We need a new star for our touring dinosaur trails: a life-size animatronic pterosaur with a tall crest, standing on all fours on a rock. We run outdoor shows in parks and zoos and build our own figures, so the crew that makes it also sets it up and repairs it. Plan on 20 a year. It's a mid-priced figure: it has to convince from a few metres, but it isn't film work. Our shop does steel fabrication and model making. There's no money for press tools at this volume, and our welded frames come out a millimetre or two off.

It should turn its head at least 20° each way, nod 12° each way, open its beak 25°, blink, breathe, and move each wing tip 200 mm each way. It calls when someone comes within 5 m of its front. It runs eight hours a day for a 150-day season, in rain and in wind up to 20 m/s. People will grab it, so allow for a 150 N push in any direction on a wing tip, the beak or the lower jaw. A hand caught in the beak mustn't feel more than 50 N. Fitters of 100 kg will stand on the rock.

The plot is 3.2 by 2.8 m, with 3 m of height. It travels in one piece on an open lorry and is craned off, so keep it under 250 kg. We hold figures down with M12 ground anchors. Sites give us one 230 V socket, and we budget 600 W per figure. The attendant must be able to stop every movement, both at the figure and from the barrier, and it mustn't restart by itself. Electrics and drives should be reachable without taking the animal apart.

## Design

**1. Size the steel for visitors' hands**

The animal carries only itself, so the 150 N push governs.
- The soft wing tip is 1.34 m from the wrist's axis: 150 × 1.34 = 202 N m.
- The soft beak tip is 0.84 m from the neck's turning axis: 125 N m.
- Wind at 20 m/s on about 0.38 m² of crest gives 240 Pa × 0.38 × 1.2 = 110 N.
- At 13 rpm, a season is 13 × 60 × 8 × 150 = 0.94 million crank turns.

**2. All four limbs stand on steel, and the rock floats**

Hands and feet never lift, so legs and arms are fixed 34 × 3 mm tubes, welded to one spine. Four plates bolt them to posts on a base frame of 50 × 3 mm square tube.

The rock could carry itself. But a 300 mm strip of 5 mm shell, spanning the 664 mm between the rails under 1,000 N, sees 166 N m, or 133 MPa. That is too much for glass mat over years. Five hoops of 25 × 1.5 mm tube, 310 mm apart, bring the strip down to 62 MPa. A hoop's 400 mm top sees at most 100 N m, or 163 MPa in S235.

The shell lies on sponge. Steel sleeves pass it with 3.5 mm of room all round, so the limb bolts clamp steel to steel and don't crack the rock.

**3. Cranks that turn all round**

A motor straight on the wrist would have to hold 202 N m. Our 60 W worm gearmotor stands 45 N m. An 18 mm crank, a pushrod and a 103 mm lever cut the push to 202 × 18/103 = 35 N m. The crank's radius also sets the travel, so a failed controller cannot overrun a joint that a crank drives. Worms hold the pose without brakes.

What each axis needs, on estimated masses, against what its motor gives at mid travel:
- **Neck turn, ±25°:** about 6 N m to swing a 14 kg head round an axis leaning 22°; 20 × 59/25 = 47 N m.
- **Nod, ±15°:** 14 kg at 0.25 m is 34 N m; 20 × 69/18 = 77 N m.
- **Each wing, ±10°:** 4 kg at 0.6 m, leaning 23°, is 9 N m; 20 × 103/18 = 114 N m.
- **Breathing, ±3°:** about 2 N m for lever and pad; 1.8 × 230/12 = 34 N m.
- **Jaw, 29°:** 2 N m at the crank against the spring; 5 N m.
- **Each eyelid, 70°:** a few grams of shell; 0.5 N m.

**4. Wing motors in the rock**

A forearm is about 90 mm thick and already holds a 34 mm tube. The motor's gear case alone is 84 mm across. So the wing motors hang on the hand posts, and a pushrod rises through each hand. The wrist fork stands on the hand plate, right over the post, which keeps most of the wing's load out of the arm.

The spar is 24 × 4 mm S355 tube. At the housing the worst push gives 207 N m, or 190 MPa; a 2 mm wall would see 295 MPa.

**5. A neck that turns on stock bearings**

Two flanged 25 mm units sit 121 mm apart. With the head's weight and a push on the beak's tip, the shaft sees about 195 N m, or 127 MPa in S355. Above it, two plates and two straps form a box against twist, and the nod crank turns between the plates above the straps.

**6. A beak that cannot bite hard**

A pushrod would close the jaw with the motor's full force. Here a roller on the crank only opens it, and a spring closes it with 4 to 8 N m. Pulled open, the jaw leaves the roller and lands on a heel of the skull plate: 94 N m at 38 mm is 2.5 kN.

**7. Pivots that forgive our welding**

Nod and wrists use two 6004 bearings each; jaw and breathing use 6001s. Seats are bored after welding. The nut clamps the inner rings against one cheek only, while the pin's step slides in the other, so a fork may be a little wide. A fore-and-aft push on a wing tip loads each wrist bearing with 202/0.058 = 3.5 kN. Threaded rod ends take up errors in length. The skeleton is welded with its own base frame as the jig, so the bolt holes meet.

**8. Skin, eyes and rain**

Soft foam is moulded, mostly in halves and with the fur included, because one set of moulds is less work than carving 20 figures a year. Cloth forms the wings and the gaiters at neck, nape and chest. Each eye sits in a closed socket that drains over the cheek.

**9. One socket, two stop buttons**

A 24 V supply, the controller and its fuses sit in a case under a hatch. Power climbs the right leg's tube and signals the left. Both head and neck cables have slack loops at the pivots. An infrared sensor covers 6 m in front. Either stop button opens two relays in series, and only a reset button at the barrier closes them.

**Making**
- Plates and levers: laser cut, some bent on the brake. S355 for the loaded pieces of neck, head and wings, C45 for the large cranks, S235 for most others.
- Rails, posts and spine: sawn square tube.
- Limbs, spars, hoops and ribs: bent tube and rod.
- Pins, spacers and housings: turned.
- Rock: glass-mat thermoset, 5 mm. Hatch and door: 8 mm ASA sheet.
- Eyelids, sockets and claws: printed nylon.
- Bought: gearmotors, bearings, rod ends, power supply, switches, loudspeaker.

**Assembly**
1. Weld and paint the base; fit the wing drives and the control case.
2. Fit the rock with its sensor, stop button and loudspeaker; lower it onto the sponge.
3. Drop in the sleeves and bolt down the welded skeleton with 16 M10 screws.
4. Fit the breathing lever, neck, head and wings; lay the cables and run the bare mechanism.
5. Glue on the foam from the trunk outward, with each gaiter as soon as both its sides are covered; then the edge wires and the wings' membranes.

**Check against the brief**
- **Plot and height:** met; 2.86 × 2.43 m and 2.73 m, in motion too.
- **Mass under 250 kg:** budget 200 kg, but the pieces add up to nearer 220 kg; to be weighed.
- **Transport and anchors:** met; four M12 holes outside the rock's rim, and four lifting eyes. With 250 kg on only two of them, an anchor plate sees 1.23 kN × 0.13 m = 160 N m, or 137 MPa in S235.
- **Movements:** met; head 25° and 15° each way, beak 29°, wing tips at least 220 mm each way, eyelids 70°, breathing 3° each way.
- **Call within 5 m:** met by the sensor's 6 m range.
- **150 N on wing tips:** met, about 37 of 45 N m at the crank with the wing's own weight. Fore and aft, the spar sees 190 of 355 MPa, and each wrist bearing 3.5 of its static 5 kN.
- **150 N up or down on beak or jaw:** not yet certain at the nod crank, with 42 of 45 N m for a head of an estimated 14 kg. The motor stands about 18 kg, so the head must be weighed; above that, the nod needs a stronger motor too. At the crest's front hole the skull's bow alone would see 340 MPa, close to the yield of S355. So the skull plate runs on beneath the bow past that hole, and is 33 mm deep there: together they see about 40 MPa. The bare tube ahead of the plate takes 150 × 0.49 = 74 N m, or 105 MPa.
- **150 N sideways on beak or jaw:** missed at the soft tips. 125 × 25/59 = 53 N m at the neck's crank, against 45. At the end of the beak's steel, 700 mm out, it is about 45 N m, and 47 with the slant of the rod, so missed there too. The long crank buys 5° more turn than asked at this price. But even 20.5 mm of throw, for barely 20° each way, leaves 125 × 20.5/59 = 43 N m, and about 45 with the rod's slant. So the long crank stays, and the neck needs a stronger motor that stands at least 65 N m, against 53 or, with the slant, 56; whether one fits under the upper deck has to be checked.
- **50 N on a hand:** met from 160 mm ahead of the hinge (8/0.16). Missed in the corner of the mouth, with 80 N at 100 mm, so the barrier must keep hands away. But people will grab it: the mouth must be closed off with stretch cloth behind 180 mm (8/0.18 = 44 N). How the cloth folds has to be worked out, as the mouth opens from 3 to 90 mm there. It pulls too, so the force has to be measured with it in place.
- **Fitter on the rock:** met for the hoops under the slab; to be tested for the shell. Missed for the ledges, of which only the two under the hands have a prop. Every ledge must get props no more than 310 mm apart, like the hoops, and their weight counts toward the 250 kg. Where they can stand among the wing drives, the cables and the rock's cracks has to be worked out. The model below still lacks these props, the neck's stronger motor, the cloth in the mouth and the flaps in the foam; all of them must be in it before it is released for making.
- **Wind:** met for the crest, whose two tube legs see about 49 of 355 MPa if they share the load evenly; to be tested for the wings' cloth, on the open lorry too. The whole figure's pull on its anchors has to be worked out.
- **230 V, 600 W:** met in normal running, with 13 A × 24 V = 312 W plus the supply's losses. Missed if every motor stalls: 31 A × 24 V = 744 W. The controller must limit the motors' total current, which it doesn't do yet.
- **Stops:** met; each button opens both relays of the motor rail, and they stay open after a power cut too, until the reset.
- **Season and rain:** to be tested. Gaps of 3 to 4 mm stay open at jaw and wrists, where only the sealed bearings keep water out.
- **Access:** met for the control case and wing drives, through the hatch and a 460 × 400 mm door. Missed for the drives and terminal strips in the body: the fitter slits a seam and reseals it. Each needs a flap in the foam beside it, closed with hook tape, as the crest covers the head's upper seam; whether the flaps keep the rain out has to be tested.
- **Looks from a few metres:** to be judged on the first painted figure.
- **Cost:** not costed, which must be done before release; no piece needs a press tool.

design.py (build123d, millimetres) builds the pieces and their assembly, and ends with product, the parts list, where each made piece names the folder of its shop programs. Its other words: bodies: what moves as one, the first standing still; joins: how the copies of a body hold; joints: a tree, each at 0 in the pose drawn; stops: copies that meet at the end of a range; loops: pins that close a linkage; followers: pushed along until they touch; springs: their two ends; cables: drawn only; order: each copy with the way it comes from, and how far; show: about six seconds of the product at work; slings: cloth or cord fast to two bodies; yearly: how many are made in a year; spec: the ratings, loads, sizes and flows of such a product; drives: what moves each axis. Part 1 of 5:

FILE: design.py
"""Animatronic pterosaur on a rock: a welded steel skeleton with eight gearmotors under foam and silicone."""

import math
from collections import defaultdict
from contextlib import contextmanager
from dataclasses import dataclass
from functools import cache
from itertools import pairwise

from build123d import *

# The animal looks along +y, with its hips over the origin; its right is +x.

LEFT, RIGHT = FRONT, REAR = OUTER, INNER = SIDES = -1, 1  # of the animal, and of the halves of a limb
HANDED, WING = {LEFT: "Left", RIGHT: "Right"}, {LEFT: "left wing", RIGHT: "right wing"}
LEG_HALVES = {LEFT: ("outer", "inner"), RIGHT: ("front", "rear")}

# ---------------------------------------------------------------- Stance and axes
FOOT_Z = 620  # the top of the slab, under the hind feet
HAND_Z = {LEFT: 528, RIGHT: 578}  # the rock under each hand
HIP_Z, SPINE_SLOPE = 1275, 17
HIP_Y = {LEFT: -25, RIGHT: 25}
FOOT_X = 332  # each way
ARM_Y, WRIST_Y = 340, 295
WRIST_X = {LEFT: -735, RIGHT: 668}
LEFT_HIP_X, LEFT_KNEE, LEFT_HEEL = -125, (-293, -70, 1018), (-268, -500, 755)
RIGHT_LEG_LEAN, FINGER_LEAN = 13, 18
NECK_BASE, NECK_LEAN, NECK_L = (0, 570, 1545), 22, 260  # the neck turns about its own axis
JAW_AT, JAW_OPEN, JAW_STOP = (190, -95), 14.5, 30  # from the nod axis, along the head and above it; open as drawn, and at its stop
EYE_AT, EYE_X, EYE_D = (215, 68), 92, 56
CHEST_AT = (125, 1240)  # the breathing hinge, forward and up
BLINK = 70  # the lids' travel in degrees

# ---------------------------------------------------------------- Base frame
BOX_TUBE, BOX_WALL, BOX_R = 50, 3, 5
ANCHOR_T, ANCHOR_SIZE, ANCHOR_LAP, ANCHOR_D, ANCHOR_IN = 10, (270, 70), 70, 14, 25  # they reach out under the rock's rim, for M12 ground anchors
LIFT_EYE_AT, LIFT_EYE_R, LIFT_HOLE, SHOE = 130, 27, 26, 70
DECK_Z = ANCHOR_T + BOX_TUBE
RAIL_Y, RAIL_L, TIE_Y = {LEFT: -1040, RIGHT: -985}, 2400, (-650, WRIST_Y, 895)
OUTRIGGER_L, BEARER_L, BEARER_Y = 460, 660, (635, 895)
CAP_T, LIMB_PLATE_T, PLATE_CORNER = 10, 8, 14
FOOT_PLATE, FOOT_BOLTS, FOOT_HOLE, FOOT_POST_AHEAD = (120, 100), (90, 70), 60, 95
HAND_PLATE = (-110, 34, -80, 96)  # outward and forward from the wrist
HAND_BOLTS = [(x, y) for x in (-94, 12) for y in (-64, 80)]
HAND_POST_IN, ROD_HOLE_AT, ROD_HOLE = 2, (-102, -16), 32
CAGE_D, CAGE_WALL, CAGE_BEND_R, CAGE_SHOULDER, CAGE_HALF = 25, 1.5, 75, 430, 200  # hoops under the slab and props under the hands' ledges, for a fitter of 100 kg
CAGE_Y = [310 * k - 290 for k in range(5)]
PROP = {LEFT: (-40, 750, 950), RIGHT: (-190, 630, 810)}  # y, and how far out its pad lies and its leg stands
BED, BED_T, BED_STRIP, BED_RING = 6, 8, (200, 20), 40  # the shell floats so far above the steel, on sponge that is drawn free
SLEEVE_D, SLEEVE_HOLE = 18, 25  # the limb plates are clamped to the caps through sleeves, which pass the shell with room

# ---------------------------------------------------------------- Skeleton
LIMB_D, LIMB_WALL, LIMB_BEND_R, LIMB_SINK = 34, 3, 70, 12
SPINE_FROM, SPINE_MITRE = -60, SPINE_SLOPE + NECK_LEAN
HARNESS_HOLE, GROMMET_HOLE, GROMMET_BORE, BUSH_L, STRIP_Y = 25, 20, 15, 12, (130, 235)
RIGHT_KNEE, RIGHT_HEEL = (430, 0), (208, -545)  # in the leg's plane
ARM_CORE = {LEFT: (-270, (-505, 1150)), RIGHT: (245, (500, 1120))}  # x of the shoulder, x and z of the elbow
ARM_CORE_IN, ARM_CORE_RISE = 62, 215
CORE_D, CORE_BEND_R, CORE_FROM = 24, 72, 17  # the spars and the skull's bow stand in their housings, so far from the axis
SPAR_WALL, SPAR_HEADING, SPAR_RISE, FINGER_ROOT = 4, 71, 70, 25
SPAR = {LEFT: [(-168, 450), (-300, 860), (-305, 1215)], RIGHT: [(168, 450), (236, 900), (212, 1215)]}
BOW_WALL, BOW_HEADING, BOW_Y, BOW_KNEE, BOW_END = 2, 52, 100, 400, (700, -52)  # from the nod axis
HOOP_D, HOOP_BEND_R = 6, 24
RIBS = {"Rear rib": (80, 88, 86), "Middle rib": (175, 124, 100), "Front rib": (265, 168, 112)}  # (y, half width, height)
TAIL_D, TAIL_BEND_R, TAIL_ROD = 8, 40, [(-165, 1190), (-226, 1097)]
CREST_D, CREST_WALL, CREST_BEND_R, CREST_ROOTS = 18, 2, 36, (145, 350)
TUBE_PLAY = 0.5  # of a bent tube in the hole that it is welded into
CREST_HOLES = CREST_ROOTS[0] + TUBE_PLAY / 2, CREST_ROOTS[1] - TUBE_PLAY / 2  # the crest's legs lie against their outer sides
CREST_TUBE = [(145, 175), (-90, 575), (-215, 725), (-105, 750), (210, 530), (350, 350)]  # from the nod axis
DECK_T, UPPER_DECK, LOWER_DECK, DECK_HALF, DECK_LAND = 6, -129, -250, 52, 8  # along the neck's axis from its base
WEB_T, WEB_BACK = 8, 62
NECK_COLLAR_D, NECK_SPIGOT_D, NECK_SHAFT_END, NECK_SHAFT_HOLE, SHOULDER_R = 35, 30, -296, 40, 1
NECK_FOOT_SIZE, NECK_HOOP_R, NECK_HOOP_AT = (-42, 48, -36, 36), 88, 160
NECK_FOOT_T, NECK_STAY_Z, STAY_T, STAY_WINDOW, STRAP_T, STRAP_H = 10, 36, 6, 24, 3, 95
FORK_BEND_R, JAW_BEND_R = 8, 6.5  # inside; S355 takes a wider bend than one thickness
FORK_T, FORK_H, FORK_R = 5, 55, 22  # FORK_H: from its underside to its pin
LEVER_T, MOTOR_PLATE_T, CHANNEL_T, SKULL_T = 4, 5, 4, 5
LEVER_EYE, HUB_LAND, MOTOR_LAND = 13, 9, 45  # radius round a lever's pin, plate round a housing, and round a motor's shaft
HUB_LEVER_T, HUB_LEVER_EYE, HUB_LEVER_ROOT = 6, 14, 22  # the levers on the large housings
JAW_WEB, JAW_EAR_L, JAW_FRAME_L, CHEST_WEB, CHANNEL_END = 40, 190, 480, 32, 16
KEEL_FROM, KEEL_H, KEEL_TIP = 120, 24, 6
HORN_L, HORN_ROOT, HORN_TIP, HEEL_L = 135, 45, 14, 16  # the jaw frame's horn lies on the roller; the skull plate's heel is the jaw's stop
SKULL = [(380, 66), (310, 40), (288, -20), (262, -58), (214, -108), (165, -105), (150, -45), (75, -44), (10, -33)]  # the plate's lower edge
SKULL_WINDOW = (118, 58, 32)  # (x, y, d), for the cables
HEAD_STRIP_AT = (130, 20)  # its screws stand clear of the spring lug's weld
SLOT_PLAY = 0.2


# ---------------------------------------------------------------- Drives
@dataclass(frozen=True)
class Pivot:
    """A pin through a fork, with two sealed ball bearings in a housing that is welded into the other link."""
    name: str
    bearing: str
    bore: float
    seat: float
    width: float
    ring: float  # outside of the inner ring
    outside: float
    length: float
    gap: float  # between housing and cheek
    cheek: float
    thread: int
    thread_l: float
    relief: float
    head: float  # across flats
    hole: float  # in the cheeks

    @property
    def spacer(self):
        """The outside of what bears on an inner ring."""
        return math.floor(self.ring - 0.5)

    @property
    def span(self):
        return self.length + 2 * self.gap

    @property
    def reach(self):
        return self.span / 2 + self.cheek

    @property
    def shank(self):
        return 2 * self.reach + PIN_FLOAT - SHOULDER_SHORT


LARGE = Pivot("Large", "6004", 20, 42, 12, 27, 56, 70, 3, FORK_T, 16, 27, 3, 30, 25)  # nod and wrists
SMALL = Pivot("Small", "6001", 12, 28, 8, 17.1, 36, 60, 3, CHANNEL_T, 10, 17, 2.5, 19, 16)  # jaw and chest
PIN_HEAD, PIN_PLAY, PIN_FLOAT, STEP_PLAY, SHOULDER_SHORT, SEAT_GRIP, LEAD_IN = 6, 0.02, 1, 0.05, 0.5, 0.01, 0.5
COLLAR, SEAL_ROOM, PILOT_PLAY, BUSH_GRIP, BUSH_PLAY, BUSH_FLANGE = 2, 1.5, 1, 0.05, 0.15, 2  # BUSH_PLAY: before the bush is plated and pressed in
SPACER_EDGE, SHAFT_EDGE = 0.1, 1
PITCH = {2.5: 0.45, 3: 0.5, 4: 0.7, 5: 0.8, 6: 1, 8: 1.25, 10: 1.5, 16: 2}  # ISO 261
CLEAR = {3: 3.4, 4: 4.5, 5: 5.5, 6: 6.6, 10: 11}

LONG_THROW, SHORT_THROW, SMALL_THROW = 25, 18, 12
CRANK_T, CRANK_R, CRANK_LIFT, KEYWAY_TO = 15, 15, 10, 9.8  # lift: above the motor's face; keyway to DIN 6885
CRANK_TAIL, CRANK_SLIT, PINCH_AT = 21, 2, 13.5
SMALL_CRANK_T, SMALL_CRANK_R, SMALL_CRANK_LIFT, VANE, PARK_AT, PARK_GAP = 8, 12, 7, (10, 32), 29, 1
BALL_W, BALL_SPACER, LONG_SPACER, SPACER_D, PIN_HOLE = 14, 3, 7, 15, 10.2
WIPER_SHAFT, WIPER_SHOULDER, WIPER_OUT, WIPER_PCD, WIPER_BOSS, WIPER_KEY, WIPER_SOCKET = 15, 17, 25, 50.8, 32, 5, (-24, -16, -54)
SPRING_D, SPRING_WIRE, SPRING_COILS, SPRING_FREE, SPRING_L = 23, 3, 26, 81, 122  # it shuts the jaw; SPRING_L: as drawn
SPRING_HEADING, HOOK_AT, HOOK_HOLE, HOOK_L = 145, (42, -19.5), 6, 10  # HOOK_AT: along the horn and across it
NOTCH_AT, NOTCH_R = 54, 5  # in the horn's edge, between the hook's eye and the roller's track


@dataclass(frozen=True)
class Roller:
    """A sealed ball bearing that runs on its outer ring."""
    name: str = "Roller"
    bearing: str = "6000"
    bore: float = 10
    seat: float = 26
    width: float = 8
    ring: float = 15.1


ROLLER = Roller()


@dataclass(frozen=True)
class Worm:
    """A small worm gearmotor, as sold."""
    length: float
    width: float
    height: float
    end: float  # from the shaft to the gearbox's far end
    can: float
    can_l: float
    shaft: float
    out: float
    flat: float
    flat_l: float
    boss: float
    spacing: tuple
    screw: int
    deep: float

    @property
    def holes(self):
        return [(self.end - self.length / 2 + x * self.spacing[0] / 2, y * self.spacing[1] / 2) for x in (-1, 1) for y in (-1, 1)]

    @property
    def back(self):
        return self.end - self.length - self.can_l


WORM = Worm(58, 40, 33, 18, 31.5, 52, 8, 15, 7, 12, 13, (48, 30), 4, 6)
LID_WORM = Worm(46, 32, 25, 14.5, 24.4, 31, 6, 14, 5.5, 11, 10, (33, 18), 3, 5)
UCF_BORE, UCF_BOLTS, UCF_FLANGE = 25, 70, 14  # UCF205
NECK_SHAFT_D = UCF_BORE - PIN_PLAY  # it slides through both inner rings
LID_IN, LID_OUT, LID_FROM, LID_ARC, LID_HUB, LID_GRIP, LID_PLAY = 29.5, 32, 30, 80, 16, 9, 0.3  # LID_FROM: the open lid's edge, above the line of sight
GUSSET_BACK, GUSSET_R, GUSSET_ANGLE = 34, 22, 115  # between a lid's hub and its shell; GUSSET_ANGLE: from the front pole to where it leaves the shell
CUP_IN, CUP_OUT, CUP_BACK, CUP_OPENING, CUP_SEAT, CUP_EAR, CUP_DRAIN = 33.5, 36.5, 44, (52, 36), (22, 12), 10, 4
CUP_SCREW_R, CUP_SCREW_ANGLE = 40, 130
EYE_BAR_T, EYE_BACK, EYE_LEAD_AT, EYE_LEAD_HOLE = 3, 26, 8, 3.5
STRIP_SCREWS, STRIP_SEAT = 80, 6.4

# ---------------------------------------------------------------- Controls
CASE_AT, CASE_SIZE, CASE_T, LID_SKIRT, LID_GAP = (-850, 765), (300, 370, 101.5), 1.5, 18, 1.5
PAD_W, PAD_T = 24, 8  # tapped bars between the bearers and the case
PILLARS = [(x, y - CASE_AT[1]) for x in (-135, 135) for y in BEARER_Y]
VENTS, VENT_SIZE, VENT_PITCH = 9, (5, 44), 14
SUPPLY_AT, SUPPLY_HOLES = (-8, 58), (150, 50)
BOARD_AT, BOARD_SIZE, BOARD_T, BOARD_LIFT, BOARD_HOLE, STANDOFF_D = (-20, -90), (200, 150), 2, 10, 3.2, 4.2
BOARD_HOLES = [(x, y) for x in (-95, 0, 95) for y in (-70, 70)]
PLUG_ROW, SOCKET_H = 66, {1: 10.2, -1: 7.7}  # power plugs stand along one long edge of the board, signal plugs along the other
INLET_PITCH, INLET_H, FUSE_AT, FUSE_PEG = 7.5, 14.4, (-85.4, 49.25), 2.4
POWER_PLUGS = {"supply": -80, "neck turn": -54, "nod": -34, "left wing": -14, "right wing": 14, "jaw": 34, "breathing": 54, "blink": 76}
SIGNAL_PLUGS = {"stop": -76, "visitor": -54, "left wing": -38, "right wing": -24, "body": 28, "speaker": 80}
EARTH_AT, FRAME_EARTH_AT, LID_EARTH_AT = (100, 168), (116, 130), (-30, 100)
GLAND_Y, GLAND_Z, GLAND_D = (-105, -70, -35, 0, 35, 70, 105, 160), 62, 20.5
HATCH, HATCH_R, HATCH_LAP, HATCH_Z, COVER_T, COVER_HOLE = (320, 390), 22, 30, 215, 8, 6
GASKET_T, GASKET_HOLE = 3, 11
DOOR, DOOR_X, DOOR_LIFT = (460, 400), 190, 15  # a fitter's way in, to the wings' drives
NEST_Z, FRONT_Y = 535, 1400
SENSOR_AT, STOP_AT, SPEAKER_AT, INLET_AT = (-160, -110), (-280, -100), (-160, -270), (-160, -440)  # on the rock's front, from its top edge
BREAKER_AT = (-275, -250)
PLUG_AT, STATION_AT = (560, 1800, 19.75), (60, 1760)  # their leads are 10 m long, and are drawn short
PANEL_HOLE, SPEAKER_PITCH, SPEAKER_SPACER, GRILLE_D, GRILLE_PITCH = 22.5, 81.5, 5, 8, 13

# ---------------------------------------------------------------- Coverings
# Trunk, neck, head and crest: (x, y of one edge, x, y of the other, half width, where the widest line lies between them, fullness)
TRUNK = [  # from the tail's tip over rump and shoulders to the neck; edges are back and belly
    (-253, 1047, -247, 1043, 4, 0.5, 2), (-243, 1113, -204, 1088, 25, 0.5, 2), (-222, 1185, -152, 1138, 48, 0.5, 2),
    (-188, 1262, -88, 1178, 76, 0.5, 2), (-132, 1345, -25, 1178, 106, 0.5, 2.1), (-45, 1412, 60, 1165, 136, 0.5, 2.2),
    (62, 1466, 165, 1160, 168, 0.5, 2.2), (172, 1516, 290, 1160, 214, 0.48, 2.1), (270, 1558, 430, 1180, 252, 0.47, 2),
    (345, 1584, 560, 1228, 258, 0.47, 2), (402, 1594, 660, 1305, 222, 0.48, 2), (440, 1593, 700, 1400, 172, 0.49, 2),
    (457, 1588, 688, 1470, 128, 0.5, 2), (468, 1596, 682, 1509, 116, 0.5, 2)]
TRUNK_ROOM = [(-98, 1305, -62, 1228, 48, 0.5, 2.4), (-25, 1358, 45, 1208, 84, 0.5, 2.4), (80, 1412, 160, 1198, 116, 0.5, 2.3), (190, 1468, 285, 1196, 164, 0.5, 2.2),
              (290, 1516, 420, 1212, 204, 0.48, 2.2), (372, 1544, 540, 1250, 206, 0.47, 2.2), (440, 1552, 628, 1325, 168, 0.48, 2.2),
              (485, 1545, 655, 1420, 112, 0.5, 2.1)]
TRUNK_PULL = 116  # the way that back and belly part
CHEST_PAD, CHEST_GAP = (262, 85, 128), 6  # y of its middle, half width, half length
HEAD = [  # from the nape to the beak's tip
    (-72, 98, -72, 30, 60, 0.5, 2.4), (-52, 116, -52, -30, 118, 0.5, 2.6), (0, 130, 0, -108, 151, 0.5, 2.9),
    (70, 138, 70, -160, 158, 0.55, 3), (155, 142, 155, -174, 154, 0.6, 2.9), (240, 138, 240, -168, 132, 0.62, 2.6),
    (335, 124, 335, -155, 100, 0.68, 2.3), (450, 100, 450, -145, 76, 0.74, 2.1), (580, 55, 580, -135, 54, 0.76, 2),
    (700, -2, 700, -122, 34, 0.75, 2), (790, -58, 790, -110, 17, 0.68, 2), (835, -82, 835, -102, 6, 0.5, 2)]
JAW = [  # from the hinge to the chin
    (-70, 95, -70, -80, 150, 0.55, 2.8), (0, 90, 0, -72, 143, 0.55, 2.7), (70, 75, 70, -80, 122, 0.5, 2.6), (150, 50, 150, -80, 96, 0.42, 2.5),
    (260, 35, 260, -74, 74, 0.35, 2.3), (390, 30, 390, -92, 53, 0.26, 2), (490, 25, 490, -98, 37, 0.22, 2),
    (575, 18, 575, -55, 21, 0.26, 2), (628, 8, 628, -14, 7, 0.45, 2)]
JAW_ROUND, MOUTH_GAP, TONGUE_BED = 64, 3, 20
TONGUE = [(100, 0, 0, 26, 22, 22), (160, 0, 0, 32, 21, 21), (260, 0, 0, 31, 18, 18), (350, 0, 0, 20, 11, 11), (395, 0, 0, 7, 6, 6)]
CREST = [  # from the skull upward
    (650, 1862, 1265, 1560, 50, 0.3, 2), (700, 1960, 1290, 1740, 54, 0.32, 2), (738, 2080, 1255, 1950, 50, 0.36, 2),
    (745, 2230, 1165, 2170, 45, 0.4, 2), (718, 2400, 1020, 2400, 38, 0.45, 2), (668, 2560, 840, 2585, 27, 0.5, 2),
    (622, 2670, 690, 2690, 17, 0.5, 2), (598, 2716, 612, 2724, 7, 0.5, 2)]
SPUR = [(690, 1852, 730, 1925, 30, 0.5, 2), (640, 1872, 690, 1965, 46, 0.5, 2), (585, 1935, 635, 2000, 42, 0.5, 2),
        (535, 2005, 570, 2042, 27, 0.5, 2), (508, 2052, 524, 2066, 13, 0.5, 2)]
NECK = [(116, 2), (112, 60), (108, 150), (106, NECK_L)]  # (radius, height), closed by a ball at the top
NECK_ROOM_R, NECK_PLAY = 91, 4

# Limbs, each in its own plane: (x, y, heading, half width, depth to the one side, depth to the other)
LEG = {
    LEFT: [(-110, 0, 0, 70, 60, 60), (-45, 8, 0, 104, 90, 90), (40, 12, 0, 114, 98, 98), (145, 16, -4, 96, 82, 82), (240, 6, -22, 76, 68, 68),
           (312, -45, -48, 68, 64, 64), (376, -140, -58, 82, 82, 82), (436, -238, -59, 72, 72, 72), (488, -322, -59, 52, 53, 53),
           (520, -374, -52, 49, 50, 50), (568, -428, -34, 66, 60, 60), (635, -456, -20, 66, 64, 64), (705, -478, -16, 84, 76, 76), (810, -500, -12, 98, 84, 84)],
    RIGHT: [(5, 10, -4, 80, 70, 70), (85, 22, -8, 116, 100, 100), (200, 6, -12, 102, 94, 94), (300, -14, -24, 84, 80, 80),
            (372, -62, -72, 84, 76, 76), (360, -168, -108, 92, 88, 88), (316, -278, -111, 85, 82, 82), (281, -370, -110, 63, 63, 63),
            (251, -458, -104, 54, 55, 55), (233, -545, -76, 74, 64, 64), (280, -612, -62, 80, 74, 74), (326, -682, -70, 102, 88, 88), (340, -735, -76, 106, 90, 90)]}
ARM = {
    LEFT: [(-130, 1420, -160, 85, 95, 95), (-225, 1388, -146, 70, 80, 80), (-345, 1305, -137, 55, 62, 62), (-478, 1168, -124, 56, 66, 56),
           (-550, 1040, -113, 49, 52, 52), (-592, 940, -112, 43, 46, 46), (-626, 872, -108, 54, 54, 54), (-656, 770, -101, 45, 48, 48),
           (-675, 690, -94, 58, 72, 54), (-690, 622, -90, 88, 128, 64), (-693, 570, -90, 94, 150, 70), (-694, 500, -90, 97, 168, 78)],
    RIGHT: [(120, 1420, -20, 85, 95, 95), (215, 1388, -36, 70, 80, 80), (336, 1288, -44, 55, 62, 62), (464, 1142, -52, 56, 66, 56),
            (520, 1060, -62, 49, 52, 52), (560, 965, -68, 43, 46, 46), (592, 890, -74, 54, 54, 54), (604, 810, -84, 47, 48, 48),
            (610, 740, -88, 58, 72, 54), (623, 672, -90, 88, 128, 64), (626, 620, -90, 94, 150, 70), (627, 550, -90, 97, 168, 78)]}
FINGER = {
    LEFT: [(-6, -26, 106, 30, 34, 34), (-16, 8, 104, 42, 40, 40), (-42, 70, 110, 49, 46, 46), (-76, 150, 110, 45, 44, 44), (-144, 335, 108, 41, 40, 40), (-188, 485, 105, 44, 43, 43),
           (-228, 645, 107, 39, 37, 37), (-270, 770, 105, 38, 36, 36), (-299, 925, 96, 38, 36, 36), (-305, 1115, 91, 32, 30, 30),
           (-306, 1250, 93, 21, 20, 20), (-311, 1312, 95, 17, 17, 17), (-313, 1330, 95, 8, 8, 8)],
    RIGHT: [(6, -26, 74, 30, 34, 34), (14, 8, 76, 40, 40, 40), (33, 70, 71, 43, 46, 46), (79, 205, 71, 40, 42, 42), (136, 383, 74, 38, 39, 39), (176, 550, 75, 41, 41, 41),
            (209, 676, 79, 34, 34, 34), (227, 842, 87, 32, 32, 32), (230, 945, 91, 35, 35, 35), (220, 1103, 95, 28, 27, 27),
            (210, 1210, 95, 19, 19, 19), (205, 1262, 95, 16, 16, 16), (203, 1280, 95, 8, 8, 8)]}
WRIST_HOOD, WRIST_GAP = 42, 4  # each finger rides on a round hood of its hand

TOE = [(0, 0, 0, 19, 46, 46), (22, 0, 0, 21, 52, 52), (44, 0, 0, 18, 42, 42), (64, 0, 0, 21, 46, 46), (83, 0, 0, 16, 35, 35), (98, 0, 0, 17, 35, 35), (108, 0, 0, 13, 29, 29)]
CLAW = [(0, 15, 0, 11, 9, 9), (14, 15, -12, 9, 7.5, 7.5), (27, 10.5, -30, 5.5, 5, 5), (36, 3, -50, 1.5, 1.5, 1.5)]
TOE_FAN, TOE_ARC, TOE_BEHIND = 17, 140, 66
TOE_HEADING = {LEFT: 128, RIGHT: 32}
DIGITS = [(34, -32, -14), (40, 14, 4), (34, 72, 22)]  # (outward, forward, heading) from the wrist
BRANCH = {
    "Long branch": [(-230, 0, 8, 12, 12, 12), (-140, 14, 2, 20, 20, 20), (-50, 2, -10, 19, 19, 19), (40, -10, 0, 25, 24, 24), (140, 6, 12, 21, 21, 21), (230, 14, 0, 24, 24, 24)],
    "Log": [(-160, 0, 0, 34, 34, 34), (-90, 8, 4, 40, 38, 38), (-10, 4, -6, 33, 34, 34), (80, -8, -2, 39, 38, 38), (160, 0, 8, 30, 31, 31)]}
ROCK = None
NEST = [  # (piece, place, heading, tilt, on what it lies)
    ("Long branch", (-290, 1305, 556), 2, 0, [ROCK]), ("Long branch", (-365, 1315, 595), 4, -3, [0]), ("Long branch", (-20, 1350, 605), 0, 13, [1]),
    ("Log", (130, 1390, 628), 70, 0, [2]), ("Log", (155, 1350, 694), 4, 0, [3]), ("Log", (690, 700, 365), 10, 0, [ROCK]), ("Log", (640, 880, 365), -8, 0, [ROCK]),
    ("Log", (560, 800, 435), 92, 0, [5, 6]), ("Log", (680, 790, 435), 86, 0, [5, 6]), ("Log", (560, 800, 548), 4, 20, [8]), ("Log", (433, 947, 460), 40, 46, [ROCK])]

# Membranes: ribs of four points each, from one edge across to the other
SKIN_T = 1
EDGE_D, EDGE_BEND_R, EDGE_OUT = 6, 45, 62  # the spring wire in each wing's hem
SOCKET_D, SOCKET_WALL, SOCKET_L, SOCKET_AT = 10.2, 2, 30, (50, 12)  # from the spar's lowest bend, and from its tip
TRAILING_EDGE = {
    LEFT: [(-478, -272, 826), (-580, -270, 868), (-692, -270, 995), (-768, -280, 1110), (-825, -295, 1265), (-852, -300, 1435), (-897, -280, 1620), (-975, -215, 1715)],
    RIGHT: [(596, -20, 738), (657, -70, 792), (727, -130, 892), (792, -180, 1022), (828, -232, 1170), (835, -272, 1395), (820, -285, 1632), (818, -235, 1745)]}
PLEATS = {LEFT: (0.25, 0.65, 2, 5), RIGHT: (0.62, 0.97, 4, 5)}  # of an inner wing: from, to, how many, how high
WEB_PLEATS = 0.2, 0.95, 3, 3
INNER_WING = {
    LEFT: [[(-150, 330, 1470), (-130, 250, 1462), (-110, 150, 1425), (-90, 50, 1370)], [(-330, 335, 1335), (-300, 235, 1330), (-245, 125, 1290), (-180, 10, 1240)],
           [(-490, 335, 1160), (-450, 230, 1175), (-365, 105, 1165), (-250, -30, 1110)], [(-600, 335, 925), (-545, 215, 960), (-440, 70, 1010), (-295, -110, 1000)],
           [(-650, 325, 775), (-570, 160, 815), (-450, -30, 880), (-290, -220, 920)], [(-690, 290, 712), (-585, 80, 765), (-455, -135, 820), (-305, -345, 850)]],
    RIGHT: [[(140, 330, 1470), (125, 255, 1455), (110, 160, 1420), (100, 70, 1380)], [(320, 335, 1320), (305, 240, 1330), (280, 140, 1335), (250, 40, 1320)],
            [(470, 335, 1140), (465, 230, 1160), (440, 125, 1195), (390, 10, 1230)], [(565, 335, 950), (525, 220, 975), (455, 100, 1025), (360, -15, 1090)],
            [(602, 330, 830), (535, 205, 850), (440, 75, 895), (322, -55, 950)], [(630, 300, 765), (580, 185, 772), (520, 70, 797), (450, -42, 838)]]}
WEB = {
    LEFT: [[(-10, -100, 1245), (-70, -70, 1245), (-120, -50, 1240), (-170, -30, 1225)], [(-5, -160, 1180), (-85, -150, 1165), (-165, -120, 1130), (-255, -80, 1075)],
           [(0, -205, 1122), (-100, -225, 1095), (-190, -230, 1005), (-270, -225, 900)]],
    RIGHT: [[(10, -100, 1250), (90, -45, 1265), (200, -10, 1265), (310, 5, 1245)], [(5, -150, 1195), (95, -115, 1200), (205, -70, 1175), (340, -25, 1120)],
            [(0, -205, 1122), (90, -185, 1145), (190, -135, 1078), (290, -60, 985)]]}

# Gaiters carry the skin over the joints of neck, head and chest
NECK_GAITER = (112, 60), (130, -36)  # (radius, height)
NAPE = [(-100, 0, 106), (-60, 0, 90), (-20, 0, 76), (0, 15, 62), (0, 40, 58), (0, 65, 58), (0, 89.5, 58)]  # (height from the nod axis, degrees over the ball, degrees from the rear to the head)
NAPE_LIFT, NAPE_ARC = (13, 7, 2.5, -1.5), 42  # above the neck, from the head to the rear
CHEST_LAP = 40

# Fur: gouges worked into the foam
FUR_L, FUR_DEPTH, FUR_PITCH = 76, 4.5, 19
FUR_FACING = 0.2  # a strip along each parting stays bare
RIDGE_H, RIDGE_R = 4, 30  # the backbone, where the fur parts

# ---------------------------------------------------------------- Rock
ROCK_T, RIM_Z, OPENING_DRAFT = 5, 15, 3  # a shell of glass mat in resin, whose rim stays clear of the ground
ROCK_DRAFT = 6  # the ledges lean out toward the ground instead of overhanging
SLAB_ROUND = 70
SLAB = [  # the corners of the central slab's core
    (-420, -650, FOOT_Z), (-240, -660, FOOT_Z), (365, -280, FOOT_Z), (405, -100, FOOT_Z), (340, 650, FOOT_Z), (130, 1130, FOOT_Z), (-90, 1200, FOOT_Z),
    (-330, 900, FOOT_Z), (-490, -400, FOOT_Z), (-545, 330, 565), (-60, -760, 570), (250, -640, 520), (-500, -800, 420), (-100, -960, 400), (270, -820, 400),
    (-620, -930, 40), (-120, -1150, 40), (340, -960, 40), (470, -60, 40), (380, 1300, 40), (-420, 1300, 40), (-640, 300, 40)]
LEDGES = [  # (height, how far its edge is chipped, outline of the top)
    (FOOT_Z + 12, 0, [(-20, 830), (250, 760), (140, 1100), (-70, 1150)]),
    (595, 25, [(90, -430), (265, -690), (330, -640), (395, -330)]),
    (HAND_Z[RIGHT], 22, [(400, -400), (460, -430), (720, -420), (900, -140), (890, 120), (860, 330), (720, 440), (400, 440)]),
    (455, 18, [(400, -100), (900, -130), (985, -110), (1062, -40), (1035, 300), (960, 560), (400, 600)]),
    (420, 25, [(320, -700), (570, -570), (770, -520), (842, -420), (850, -200), (320, -200)]),
    (330, 20, [(400, -170), (980, -170), (1075, -40), (1070, 330), (1010, 700), (760, 1000), (400, 1100)]),
    (215, 20, [(320, -860), (760, -660), (1000, -220), (1095, -50), (1100, 400), (1040, 800), (320, 800)]),
    (HAND_Z[LEFT], 12, [(-560, -225), (-680, -225), (-820, -140), (-975, -85), (-1020, 20), (-975, 200), (-930, 350), (-790, 425), (-560, 425)]),
    (542, 0, [(-520, -260), (-635, -250), (-765, -195), (-815, -140), (-785, -80), (-520, -80)]),
    (503, 0, [(-560, -280), (-870, -220), (-1010, -135), (-1040, 0), (-560, 0)]),
    (480, 16, [(-560, -300), (-930, -255), (-1105, -180), (-1195, -100), (-1225, 80), (-1120, 250), (-900, 460), (-560, 480)]),
    (410, 0, [(-560, -322), (-955, -305), (-1120, -215), (-1190, -120), (-560, -120)]),
    (375, 15, [(-560, -345), (-980, -370), (-1135, -285), (-1180, -130), (-1200, 100), (-1100, 400), (-560, 520)]),
    (290, 20, [(-540, -610), (-780, -590), (-975, -470), (-1125, -315), (-1215, 60), (-1130, 480), (-480, 510)]),
    (HATCH_Z, 12, [(-1180, 300), (-1130, 850), (-1050, 1030), (-400, 1060), (-400, 300)]),
    (NEST_Z, 20, [(-470, FRONT_Y), (330, FRONT_Y), (370, 1100), (-440, 1100)]),
    (170, 20, [(-540, -760), (-830, -660), (-1020, -480), (-1140, -300), (-1220, 60), (-540, 60)])]
CRACKS = [  # (one end, the other end, depth), seen from above
    ((-290, 120), (-15, 160), 9), ((5, 170), (150, 280), 8), ((-245, -155), (-75, -60), 9), ((-60, -50), (140, 0), 8), ((-110, -160), (30, -115), 5),
    ((35, 125), (150, 70), 6), ((5, 470), (160, 390), 5), ((-320, 640), (-130, 570), 5), ((-255, 410), (-60, 430), 5), ((-15, -260), (85, -225), 4),
    ((-185, -590), (-75, -485), 4), ((-105, -710), (-40, -600), 4), ((10, -735), (150, -660), 4), ((-240, -835), (-130, -795), 4), ((30, -835), (245, -735), 5),
    ((-380, -770), (-345, -695), 4), ((-340, -765), (-250, -810), 3), ((-30, -850), (85, -755), 4),
    ((690, 190), (730, -155), 8), ((590, 180), (595, -95), 4), ((515, -180), (570, -355), 4), ((745, 65), (830, -45), 5),
    ((-895, -40), (-880, 155), 4), ((-835, -10), (-820, 165), 5), ((-1130, -110), (-1100, 40), 6), ((-930, -450), (-830, -530), 4)]

# ---------------------------------------------------------------- Bought units, to their data sheets
ROD_END_D, ROD_END_C, ROD_END_HEAD, ROD_END_BALL, ROD_END_NECK, ROD_END_AF = 10, 10.5, 26, 19.05, 15, 17  # female rod end M10
ROD_END_L, ROD_END_THREAD, ROD_END_HEX = 43, 20, 6.5
UCF_A, UCF_W, UCF_HOLE, UCF_HUB, UCF_I, UCF_SEAT, UCF_B = 95, 68, 12, 27, 16, 52, 34.1  # flanged bearing unit UCF205
UCF_SHORT, UCF_BO, UCF_RIM, UCF_GRUB, UCF_GRUBS, UCF_END = 14.3, 17, 33.7, 6, (-75, 165), 5
PSU_L, PSU_W, PSU_H, PSU_THREAD, PSU_SCREW_IN, PSU_ENDS, PSU_PITCH = 250, 127, 41, 4, 4, 9, 9.5  # enclosed power supply
PSU_STEP, PSU_VENTS, PSU_VENT_X, PSU_FAN = 17, [15, 13], 26.5, [60]
ESTOP_D, ESTOP_COLLAR, ESTOP_COLLAR_H, ESTOP_HEAD, ESTOP_HEAD_H, ESTOP_RISE, ESTOP_TRAVEL = 22, 29.5, 11, 40, 19, 39, 5  # emergency stop button
ESTOP_MAX_PANEL, ESTOP_NUT, ESTOP_NUT_H, ESTOP_DEEP, ESTOP_BLOCK_W, ESTOP_BLOCK_L, ESTOP_BLOCKS = 5, 29, 6, 47, 10, 38, 2
ESTOP_SCREW = 5.5
SPEAKER_W, SPEAKER_DEEP, SPEAKER_CUT, SPEAKER_HOLE, SPEAKER_TRAY, SPEAKER_MAG, SPEAKER_MAG_T = 102, 37, 93, 4.5, 21, 60, 10  # loudspeaker
SPEAKER_MAG_ID, SPEAKER_PLATE = 32, 3
SOCKET_HEAD = {6: (10, 6, 5), 10: (16, 10, 8)}  # ISO 4762: diameter, height, key
BUTTON_HEAD = {4: (7.6, 2.2, 2.5), 5: (9.5, 2.75, 3), 6: (10.5, 3.3, 4)}  # ISO 7380
PAN_HEAD = {2.5: (5, 2.1), 3: (5.6, 2.4)}  # ISO 7045
HEXAGON = {4: (7, 3.2, 5), 8: (13, 6.8, 9.2), 10: (16, 8.4, 11.4), 16: (24, 14.8, 19.6)}  # across flats, height of a plain nut and of a lock nut
WASHER = {5: (5.3, 10, 1), 10: (10.5, 20, 2), 16: (17, 30, 3)}  # ISO 7089
THIN_NUT, BOLT_HEAD, PARK_SENSOR_L, PILLAR_AF, PILLAR_STUD = {8: 4, 10: 5}, 6.4, 30, 8, 8
WIPER_CASE, WIPER_DEPTH, WIPER_CAN, WIPER_CAN_X, WIPER_WORM = 84, 56, 60, (-150, -52), (32, -32)  # the worm's axis in y and z
STRIP_POLES, STRIP_PITCH, STRIP_W, STRIP_H = 12, 8, 16.5, 13
INSERT_D, INSERT_L = 4, 4  # heat-set insert M3
RIVET_HOLE, RIVET_HEAD, RIVET_HEAD_T, RIVET_L, RIVET_THREAD, RIVET_NECK = 7, 10, 1, 14.5, 5.5, 5.6  # blind rivet nut M5
GLAND_THREAD, GLAND_H, TAG_T, TAG_L = 12, 27, 0.8, 17
BREAKER_BOX, BREAKER_SCREWS, BREAKER_FOOT, BREAKER_FACE, BREAKER_WINDOW = (60, 130, 70), 146, 3, (36, 45), (50, 66, 22)
STATION, STATION_PITCH, RESET_D = (68, 106, 53), 40, 22


# ================================================================ Frames of reference
ABOVE, BELOW = (Align.CENTER, Align.CENTER, Align.MIN), (Align.CENTER, Align.CENTER, Align.MAX)
OVER = Rot(X=180)


def polar(r, degrees, about=(0, 0)):
    return about[0] + r * math.cos(math.radians(degrees)), about[1] + r * math.sin(math.radians(degrees))


def on_spine(y, x=0):
    return Vector(x, y, HIP_Z + y * math.tan(math.radians(SPINE_SLOPE)))


def left_leg_plane():
    hip = on_spine(HIP_Y[LEFT], LEFT_HIP_X)
    thigh = Vector(LEFT_KNEE) - hip
    return Plane(hip, thigh, (Vector(LEFT_HEEL) - hip).cross(thigh)).location


WRIST_Z = {s: HAND_Z[s] + LIMB_PLATE_T + FORK_H for s in SIDES}
SIDE_VIEW = Plane.YZ.location  # x forward, y up, z to the animal's right
NECK_VIEW = Pos(NECK_BASE) * SIDE_VIEW * Rot(Z=-NECK_LEAN)
HEAD_VIEW = NECK_VIEW * Pos(0, NECK_L)
JAW_IN_HEAD = Pos(JAW_AT) * Rot(Z=-JAW_OPEN)
JAW_VIEW = HEAD_VIEW * JAW_IN_HEAD
EYE_VIEW = {s: HEAD_VIEW * Pos(*EYE_AT, s * EYE_X) for s in SIDES}
TURN_VIEW = Pos(NECK_BASE) * Rot(X=-NECK_LEAN)  # z up the neck's axis, y forward
CHEST_VIEW = SIDE_VIEW * Pos(CHEST_AT)
SPINE_VIEW = Pos(0, 0, HIP_Z) * Rot(X=SPINE_SLOPE)  # y along the spine
FRONT_VIEW = Pos(0, FRONT_Y, NEST_Z - ROCK_T) * Rot(X=ROCK_DRAFT - 90) * Rot(Z=180)  # on the inside of the rock's front, z outward
DOOR_VIEW = FRONT_VIEW * Pos(DOOR_X, (DOOR_LIFT - NEST_Z) / math.cos(math.radians(ROCK_DRAFT)), ROCK_T)  # on the rock's outside, at the door's foot
HATCH_VIEW = Pos(*CASE_AT, HATCH_Z)
CASE_VIEW = Pos(*CASE_AT, DECK_Z + PAD_T)
PLUG_VIEW = Pos(PLUG_AT) * Rot(Y=-90)
BREAKER_VIEW = FRONT_VIEW * Pos(*BREAKER_AT, ROCK_T)
BREAKER_ENTRY, STATION_ENTRY = (Pos(0, -size[1] / 2, size[2] / 2) * Rot(X=90) for size in (BREAKER_BOX, STATION))  # where a gland is screwed in
LEG_VIEW = {LEFT: left_leg_plane(), RIGHT: Pos(on_spine(HIP_Y[RIGHT])) * Rot(X=90 - RIGHT_LEG_LEAN)}
ARM_VIEW = Pos(0, ARM_Y, 0) * Rot(X=90)  # x to the right, y up, z toward the tail
WRIST_VIEW = {s: Pos(WRIST_X[s], WRIST_Y, WRIST_Z[s]) * Rot(X=90) for s in SIDES}
FINGER_VIEW = {s: WRIST_VIEW[s] * Pos(0, polar(SPAR_RISE, SPAR_HEADING)[1]) * Rot(X=FINGER_LEAN) * Pos(0, -FINGER_ROOT) for s in SIDES}


def point(view, *xyz):
    return (view * Pos(*xyz)).position


def way(view, *xyz):
    return point(view, *xyz) - view.position


def local(view, world):
    return point(view.inverse(), *world)


def foot_at(side):
    """Where a leg's core ends, just under its foot plate, in the leg's plane."""
    x, z, origin, normal = side * FOOT_X, FOOT_Z + LIMB_PLATE_T - LIMB_SINK, LEG_VIEW[side].position, way(LEG_VIEW[side], 0, 0, 1)
    return Vector(x, origin.Y - ((x - origin.X) * normal.X + (z - origin.Z) * normal.Z) / normal.Y, z)


def leg_path(side):
    bends = [LEG_VIEW[LEFT].position, Vector(LEFT_KNEE), Vector(LEFT_HEEL)] if side == LEFT else [point(LEG_VIEW[RIGHT], *p) for p in (RIGHT_KNEE, RIGHT_HEEL)]
    return [on_spine(HIP_Y[side], side * BOX_TUBE / 2), *bends, foot_at(side)]


def arm_path(side):
    x, z = WRIST_X[side] - side * ARM_CORE_IN, HAND_Z[side] + LIMB_PLATE_T
    root = on_spine(ARM_Y, side * BOX_TUBE / 2)
    shoulder, elbow = ARM_CORE[side]
    return [root, *(Vector(x, ARM_Y, z) for x, z in ((shoulder, root.Z), elbow, (x, z + ARM_CORE_RISE), (x, z)))]


def spar_heading(side):
    return 90 + side * (SPAR_HEADING - 90)


def spar_path(side):
    """Square out of the wrist's housing, then back into the finger's plane, in which it is given."""
    root = [local(FINGER_VIEW[side], point(WRIST_VIEW[side], *polar(r, spar_heading(side)))) for r in (CORE_FROM, SPAR_RISE)]
    return [*root, *(Vector(p) for p in SPAR[side])]


def bow_path():
    """The skull's backbone: from the nod housing over the eyes into the beak."""
    return [polar(CORE_FROM, BOW_HEADING), polar(BOW_Y / math.sin(math.radians(BOW_HEADING)), BOW_HEADING), (BOW_KNEE, BOW_Y), BOW_END]


def crest_path():
    """Its ends stand on the inside of the bow."""
    root = BOW_Y - math.sqrt((CORE_D / 2 - BOW_WALL) ** 2 - (CREST_D / 2) ** 2)
    return [(CREST_ROOTS[0], root), *CREST_TUBE, (CREST_ROOTS[1], root)]


def sole(side):
    return Pos(foot_at(side).X, foot_at(side).Y, FOOT_Z)


def shank_slant(side):
    """How far a leg's core runs aside for each millimetre that it rises from the foot."""
    heel, foot = leg_path(side)[-2:]
    return (heel - foot) / (heel - foot).Z


def stand(side):
    """The place of a foot plate: the core leans along its x, between the bolts."""
    return sole(side) * Rot(Z=round(math.degrees(math.atan2(shank_slant(side).Y, shank_slant(side).X)), 1))


def palm(side):
    return Pos(WRIST_X[side], WRIST_Y, HAND_Z[side])


def limb_bolts(side):
    """The places of a foot's bolts, and of a hand's, on the rock."""
    return [stand(side) * Pos(at) for at in grid(*FOOT_BOLTS)], [palm(side) * Pos(side * x, y) for x, y in HAND_BOLTS]


def toe_places(side):
    return [sole(side) * Rot(Z=TOE_HEADING[side]) * Pos(-TOE_BEHIND, 0) * Rot(Z=TOE_FAN * (k - 1.5)) * Pos(TOE_ARC, 0) for k in range(4)]


def digit_places(side):
    return [palm(side) * Pos(side * x, y) * Rot(Z=90 - side * (90 - heading)) for x, y, heading in DIGITS]


def along_spine(y):
    return y / math.cos(math.radians(SPINE_SLOPE))


# ================================================================ Cranks and rockers
@dataclass(frozen=True)
class Linkage:
    """A motor's crank that turns all round and rocks a lever through a pushrod. The lever's pivot is the origin of the view; it is drawn at mid travel."""
    view: Location
    heading: float  # of the lever
    lever: float
    throw: float
    rod: float
    hand: int  # on which side of the lever the motor lies
    face: float  # z of the motor's mounting face
    motor: float  # which way the motor is turned
    small: bool = False

    @property
    def travel(self):
        """The lever's swing each way, in degrees."""
        return math.ceil(1000 * math.degrees(math.asin(self.throw / self.lever))) / 1000

    @property
    def pin(self):
        return polar(self.lever, self.heading)

    @property
    def shaft(self):
        return polar(self.rod, self.heading + 90 * self.hand, polar(math.sqrt(self.lever ** 2 - self.throw ** 2), self.heading))

    @property
    def crank(self):
        """The crank's heading."""
        reach = Vector(self.pin) - Vector(self.shaft)
        spread = math.acos((self.throw ** 2 + reach.length ** 2 - self.rod ** 2) / (2 * self.throw * reach.length))
        return math.degrees(math.atan2(reach.Y, reach.X) + self.hand * spread)

    @property
    def crank_pin(self):
        return polar(self.throw, self.crank, self.shaft)

    @property
    def ball(self):
        """z of the rod ends' middles."""
        return self.face + (SMALL_CRANK_LIFT + SMALL_CRANK_T if self.small else CRANK_LIFT + CRANK_T) + BALL_SPACER + BALL_W / 2

    @property
    def mount(self):
        return Pos(self.shaft) * Rot(Z=self.motor)

    @property
    def sensor(self):
        """The park sensor, beside a small motor and toward its lever."""
        return self.mount * Pos(0, -PARK_AT)


@dataclass(frozen=True)
class Cam:
    """A roller on a motor's crank that pushes a lever one way only. The lever's pivot is the origin of the view; it is drawn at mid travel."""
    view: Location
    crank: float  # the heading of the crank, and of the motor from the pivot
    reach: float  # to the motor's shaft
    throw: float
    face: float
    motor: float
    small: bool = False

    @property
    def shaft(self):
        return polar(self.reach, self.crank)

    @property
    def crank_pin(self):
        return polar(self.reach + self.throw, self.crank)

    @property
    def mount(self):
        return Pos(self.shaft) * Rot(Z=self.motor)


NOD_FACE = SKULL_T / 2 + LONG_SPACER - BALL_SPACER - CRANK_T - CRANK_LIFT
WING_FACE = -ROD_HOLE_AT[1] - BALL_W / 2 - BALL_SPACER - CRANK_T - CRANK_LIFT
TURN_DRIVE = Linkage(TURN_VIEW, -90, 59, LONG_THROW, 115, 1, UPPER_DECK - DECK_T, 90)
NOD_DRIVE = Linkage(HEAD_VIEW, -18, 69, SHORT_THROW, 160, -1, NOD_FACE, 90)
WING_DRIVE = {s: Linkage(WRIST_VIEW[s], 90 + 90 * s, 103, SHORT_THROW, 230, s, WING_FACE, 90 - 90 * s) for s in SIDES}
CHEST_DRIVE = Linkage(CHEST_VIEW, -4, 230, SMALL_THROW, 100, 1, -LEVER_T / 2, SPINE_SLOPE, small=True)
JAW_DRIVE = Cam(HEAD_VIEW * Pos(JAW_AT), 65, 100, LONG_THROW, -SKULL_T / 2, 180)
SPRING_IN_HEAD = Pos(*JAW_AT, SMALL.reach - CHANNEL_T / 2) * Rot(Z=JAW_DRIVE.crank) * Pos(HOOK_AT) * Rot(Z=SPRING_HEADING - JAW_DRIVE.crank)  # x along it
NOD_MOUNT = Pos(0, NECK_L) * NOD_DRIVE.mount
EYE_MOUNT = {s: Plane((-CUP_BACK - EYE_BAR_T, 0, 0), (0, 0, s), (1, 0, 0)).location for s in SIDES}  # the face of a lid's motor, from its eye
NECK_FOOT = TURN_DRIVE.ball + BALL_W / 2 + BALL_SPACER  # the underside of the neck's foot, which is its turning lever too


# ================================================================ Sculpting
def eased(rows, step):
    """Rows at even steps, on curves that pass through the given ones and never overshoot them."""
    gaps = [(math.dist(a[:2], b[:2]) + math.dist(a[2:4], b[2:4])) / 2 for a, b in pairwise(rows)]
    rates = [[(v - u) / h for u, v in zip(a, b)] for (a, b), h in zip(pairwise(rows), gaps)]
    slopes = [rates[0], *([2 * p * q / (p + q) if p * q > 0 else 0 for p, q in zip(a, b)] for a, b in pairwise(rates)), rates[-1]]
    count, out = max(round(sum(gaps) / step), len(rows)), []
    for i in range(count + 1):
        s, k = i * sum(gaps) / count, 0
        while k < len(gaps) - 1 and s > gaps[k]:
            s, k = s - gaps[k], k + 1
        t, h = s / gaps[k], gaps[k]
        out.append([(1 + 2 * t) * (1 - t) ** 2 * a + t * (1 - t) ** 2 * h * p + t * t * (3 - 2 * t) * b + t * t * (t - 1) * h * q
                    for a, b, p, q in zip(rows[k], rows[k + 1], slopes[k], slopes[k + 1])])
    return out


def girth(row, side):
    """The outline round a body at one row: the half above or below its plane (side 1 or -1), or all of it (side 0)."""
    a, b, up, down, mid, full = Vector(*row[:2]), Vector(*row[2:4]), *row[4:]
    widest = a + (b - a) * mid

    def spot(degrees):
        c, s = polar(1, degrees)
        r = (abs(c) ** full + abs(s) ** full) ** (-1 / full)
        return widest + ((b if c > 0 else a) - widest) * abs(c) * r + Vector(0, 0, (up if s > 0 else down) * s * r)

    if not side:
        return Wire([Edge.make_spline([spot(22.5 * k) for k in range(16)], periodic=True, parameters=list(range(17)))])
    rise = Vector(0, 0, side * (up if side > 0 else down) * math.pi / 8)
    points = [b, *(spot(side * 22.5 * k) for k in range(1, 8)), a]
    return Wire([Edge.make_spline(points, [rise, -rise], parameters=list(range(9)), scale=False), Edge.make_line(a, b)])


def body_rows(rows):
    return [(*r[:5], *r[4:]) for r in rows]


def limb_rows(rows, full=lambda row: 2):
    return [(*polar(r[3], r[2] + 90, r), *polar(r[3], r[2] - 90, r), r[4], r[5], 0.5, full(r)) for r in rows]


def sculpt(rows, side=0, step=55):
    """A smooth body through rows that are symmetric about their plane."""
    return Solid.make_loft([girth(row, side) for row in eased(body_rows(rows), step)])


def sculpt_limb(rows, side=0, step=55, full=lambda row: 2):
    """A smooth limb along its centre line."""
    return Solid.make_loft([girth(row, side) for row in eased(limb_rows(rows, full), step)])


def within(view, rows):
    """A test of whether a point lies in a sculpted body, where no fur is needed."""
    rows, back = eased(rows, 20), view.inverse()

    def inside(p):
        x, y, z = point(back, *p)
        for ax, ay, bx, by, up, down, _, full in rows:
            span = math.hypot(bx - ax, by - ay)
            along, off = ((x - ax) * (bx - ax) + (y - ay) * (by - ay)) / span ** 2, ((x - ax) * (by - ay) - (y - ay) * (bx - ax)) / span
            if abs(off) < 16 and abs(2 * along - 1) ** full + abs(z / (up if z > 0 else down)) ** full < 1.1:
                return True
        return False

    return inside


def prism(outline, z0, z1):
    return Solid.extrude(Face(Wire.make_polygon([(*p, z0) for p in outline])), (0, 0, z1 - z0))


def block(x0, x1, y0, y1, z0, z1):
    return prism([(x0, y0), (x1, y0), (x1, y1), (x0, y1)], z0, z1)

def rod(a, b, d):
    a, b = Vector(a), Vector(b)
    return Solid.make_cylinder(d / 2, (b - a).length, Plane(a, z_dir=b - a))


def bent_path(corners, radius):
    """Straights between the corners, joined by arcs."""
    corners = [Vector(c) for c in corners]
    edges, last = [], corners[0]
    for before, here, after in zip(corners, corners[1:], corners[2:]):
        come, go = (here - before).normalized(), (after - here).normalized()
        back = radius * math.tan(math.radians(come.get_angle(go) / 2))
        edges += [Edge.make_line(last, here - come * back), Edge.make_tangent_arc(here - come * back, come, here + go * back)]
        last = here + go * back
    return Wire([*edges, Edge.make_line(last, corners[-1])])


def bent(corners, radius, d, wall=0):
    """Rod or tube, bent through the corners."""
    path = bent_path(corners, radius)
    with BuildPart() as piece:
        with BuildSketch(Plane(Vector(corners[0]), z_dir=Vector(corners[1]) - Vector(corners[0]))):
            Circle(d / 2)
            if wall:
                Circle(d / 2 - wall, mode=Mode.SUBTRACT)
        sweep(path=path)
    return piece.part


def patch(ribs):
    """A stretched sheet through ribs of points."""
    return Face.make_surface_from_array_of_points([[Vector(p) for p in rib] for rib in ribs], tol=0.3, max_deg=3)


def ledge(height, chip, outline):
    """One ledge of the rock, inside its wall: a flat top, sides that lean out, and edges broken off at changing slants."""
    top, middle = height - ROCK_T, sum((Vector(p) for p in outline), Vector()) / len(outline)
    stone = block(-1500, 1500, -1500, 1700, -40, top)
    for k, (a, b) in enumerate(pairwise(Vector(*p, top) for p in (*outline, outline[0]))):
        along = (b - a).normalized()
        out = along.cross(Vector(0, 0, 1))
        out *= math.copysign(1, out.dot(a - middle))
        stone = stone.split(Plane(a, z_dir=out + Vector(0, 0, math.tan(math.radians(ROCK_DRAFT + k * 2 % 5)))), Keep.BOTTOM)
        if chip and (b - a).length > 130:
            stone = stone.split(Plane((a + b) / 2 - out * chip, z_dir=out + Vector(0, 0, 0.7) + along * (-1) ** k * 3 * chip / (b - a).length), Keep.BOTTOM)
    return stone


def gouge(a, c, keel, wide, narrow):
    """A cut that runs out to a point at a and at c."""
    faces = [(a, keel, wide), (a, narrow, keel), (c, wide, keel), (c, keel, narrow), (a, wide, narrow), (c, narrow, wide)]
    return Solid(Shell([Face(Wire.make_polygon(f)) for f in faces]))


@cache
def stones(grow):
    core = ConvexPolyhedron([(x, y, z - SLAB_ROUND - ROCK_T) for x, y, z in SLAB], mode=Mode.PRIVATE).solid()
    ledges = [ledge(*row) for row in LEDGES]
    return core.offset_3d(None, SLAB_ROUND + grow).fuse(*(stone.offset_3d(None, grow) if grow else stone for stone in ledges)).solid()


def first_met(shape, start, along):
    """Where a line from outside meets a shape, and the normal there."""
    return shape.find_intersection_points(Axis(start, along))[0]


def crack(a, c, depth, sunk):
    (a, _), (m, normal), (c, _) = (first_met(stones(ROCK_T), Vector(at) + (0, 0, 2 * FOOT_Z), (0, 0, -1)) for at in (a, (Vector(a) + c) / 2, c))
    across = normal.cross(c - a).normalized() * 6 * depth
    return Pos(Z=-sunk) * gouge(a + normal * 2, c + normal * 2, m - normal * depth, m + normal * 2 * depth + across, m + normal * 2 * depth - across)


@cache
def rock_form(grow):
    """The rock's inside (grow 0) or its outside (grow one wall); the wall follows the cracks."""
    return stones(grow).cut(*(crack(*row, ROCK_T - grow) for row in CRACKS)).solid()


# ================================================================ Coverings
def stroke(skin, spots, pull, depth):
    """A gouge through three spots of a skin, unless that curves too much there. It opens toward the pull, so that the mould lets go."""
    (a, m, c), normals = [skin.position_at(*spot) for spot in spots], [skin.normal_at(*spot) for spot in spots]
    normal, lift = normals[1], (m - (a + c) / 2).dot(normals[1])
    if min(n.dot(pull) for n in normals) < FUR_FACING or not -1 < lift < 5:
        return None
    across = normal.cross(c - a).normalized()
    across *= math.copysign(1, across.dot(pull))
    lean = min(max(math.degrees(math.atan2(across.dot(pull), normal.dot(pull))) + 3, 30), 58)
    keel, rise = m - normal * depth * (1 - lean / 160), 2.5 + max(lift, 0)
    height = (m - keel).length + rise
    wide, narrow = (keel + normal * height + across * height * math.tan(math.radians(t)) for t in (lean, lean / 2 - 42))
    return gouge(a + normals[0] * 0.8, c + normals[2] * 0.8, keel, wide, narrow)


def fur(form, side, hidden=(), pitch=FUR_PITCH, length=FUR_L, depth=FUR_DEPTH, fan=0, short=True):
    """Rows of staggered gouges on the half of a form that faces the pull; short ones where a long one has no room."""
    skin = max((f for f in form.faces() if f.geom_type != GeomType.PLANE), key=lambda f: f.area)
    pull, gouges = Vector(0, 0, side), []
    crown = max((k / 20 for k in range(21)), key=lambda u: skin.normal_at(u, 0.5).dot(pull))
    speed = lambda u, v, du, dv: (skin.position_at(u + du, v + dv) - skin.position_at(u, v)).length / (du + dv)
    bare = lambda spot: all(0.01 < w < 0.99 for w in spot) and not any(inside(skin.position_at(*spot)) for inside in hidden)
    v, row = 0.6 * length / speed(crown, 0, 0, 0.01), 0
    while v < 1 - 0.6 * length / speed(crown, 0.99, 0, 0.01):
        dv, u, k = length / speed(crown, v, 0, 0.005), 0.02, 0
        while u < 0.98:
            du = pitch / speed(u, v, 0.005, 0)
            at = u + du * (row % 2) / 2, v + 0.1 * dv * math.sin(2.4 * k + row)
            drift = (0.22 * math.sin(1.7 * row + 0.5 * k) - fan * math.tanh(20 * (u - crown))) * du
            u, k = u + du, k + 1
            for middle, reach in ((0, 1), (-0.5, 0.48), (0.5, 0.48))[:3 if short else 1]:
                spots = [(at[0] + f * drift, at[1] + f * dv * 0.46) for f in (middle - reach, middle, middle + reach)]
                if du < 0.25 and all(map(bare, spots)) and (cut := stroke(skin, spots, pull, depth * (1 + reach) / 2)):
                    gouges.append(cut)
                    if reach == 1:
                        break
        v, row = v + dv * 1.02, row + 1
    return gouges


@dataclass
class Covering:
    """A moulded piece of foam: its outer form, the side of the parting on which it lies, the rooms that the core forms, and what slides form, each with its pull."""
    form: Solid
    side: int
    rooms: tuple = ()
    slides: tuple = ()
    fur: tuple = ()
    half: Solid = None  # all that lies on its side of the parting, where that isn't the plane z = 0


def foam(covering):
    """The piece that comes out of the mould."""
    with BuildPart() as piece:
        shape = covering.form & covering.half if covering.half else covering.form
        for cuts in (*([solid] for solids, _ in covering.slides for solid in solids), *([room] for room in covering.rooms), covering.fur):
            shape = max(shape.cut(*cuts).solids(), key=lambda s: s.bounding_box(optimal=False).diagonal) if cuts else shape
        add(shape, clean=False)
    return piece.part


def seen(view, shape):
    """A shape of the product, as it lies in a view."""
    return view.inverse() * shape


def trunk_form():
    return SIDE_VIEW * sculpt(TRUNK)


def toe_form():
    return sculpt_limb(TOE, 1, step=11)


# ---------------------------------------------------------------- Trunk
TRUNK_VIEW = Rot(X=TRUNK_PULL - 90)  # z is the way that the back lifts off
PAD_VIEW = Pos(0, CHEST_PAD[0], CHEST_AT[1] - CHEST_WEB) * TRUNK_VIEW


def trunk_top():
    """All that lies above the trunk's widest line."""
    line = [(r[0] + (r[2] - r[0]) * r[5], r[1] + (r[3] - r[1]) * r[5]) for r in TRUNK]
    line = [polar(-400, 64, line[0]), *line[1:-3], NECK_BASE[1:], polar(400, 90 - NECK_LEAN, NECK_BASE[1:])]
    return SIDE_VIEW * prism([*line, polar(900, TRUNK_PULL, line[-1]), polar(1200, TRUNK_PULL, line[0])], -500, 500)


def chest_window(gap):
    y, half_width, half_length = CHEST_PAD
    slant = Vector(0, *polar(1, TRUNK_PULL))
    outline = RectangleRounded(2 * (half_width + gap), 2 * (half_length + gap), 60 + gap, mode=Mode.PRIVATE).face()
    return Solid.extrude(Pos(Vector(0, y, CHEST_AT[1] - CHEST_WEB) - slant * 120) * outline, slant * 175)


def tail_path():
    top = BOX_TUBE / 2 + TAIL_D / 2
    return [point(SPINE_VIEW, 0, 0, top), point(SPINE_VIEW, 0, SPINE_FROM - 35, top), *(Vector(0, *p) for p in TAIL_ROD)]


def trunk_rooms(view, *sides):
    """For the works, the neck and the steel cores."""
    rooms = [SIDE_VIEW * sculpt(TRUNK_ROOM, step=90), TURN_VIEW * rod((0, 0, -125), (0, 0, 30), 2 * NECK_ROOM_R), rod(*tail_path()[2:], TAIL_D), rod(*tail_path()[1:3], TAIL_D + 1),
             *(rod(root, root + (bend - root).normalized() * 300, LIMB_D) for s in sides for root, bend, *_ in (leg_path(s), arm_path(s)))]
    return [seen(view, room) for room in rooms]
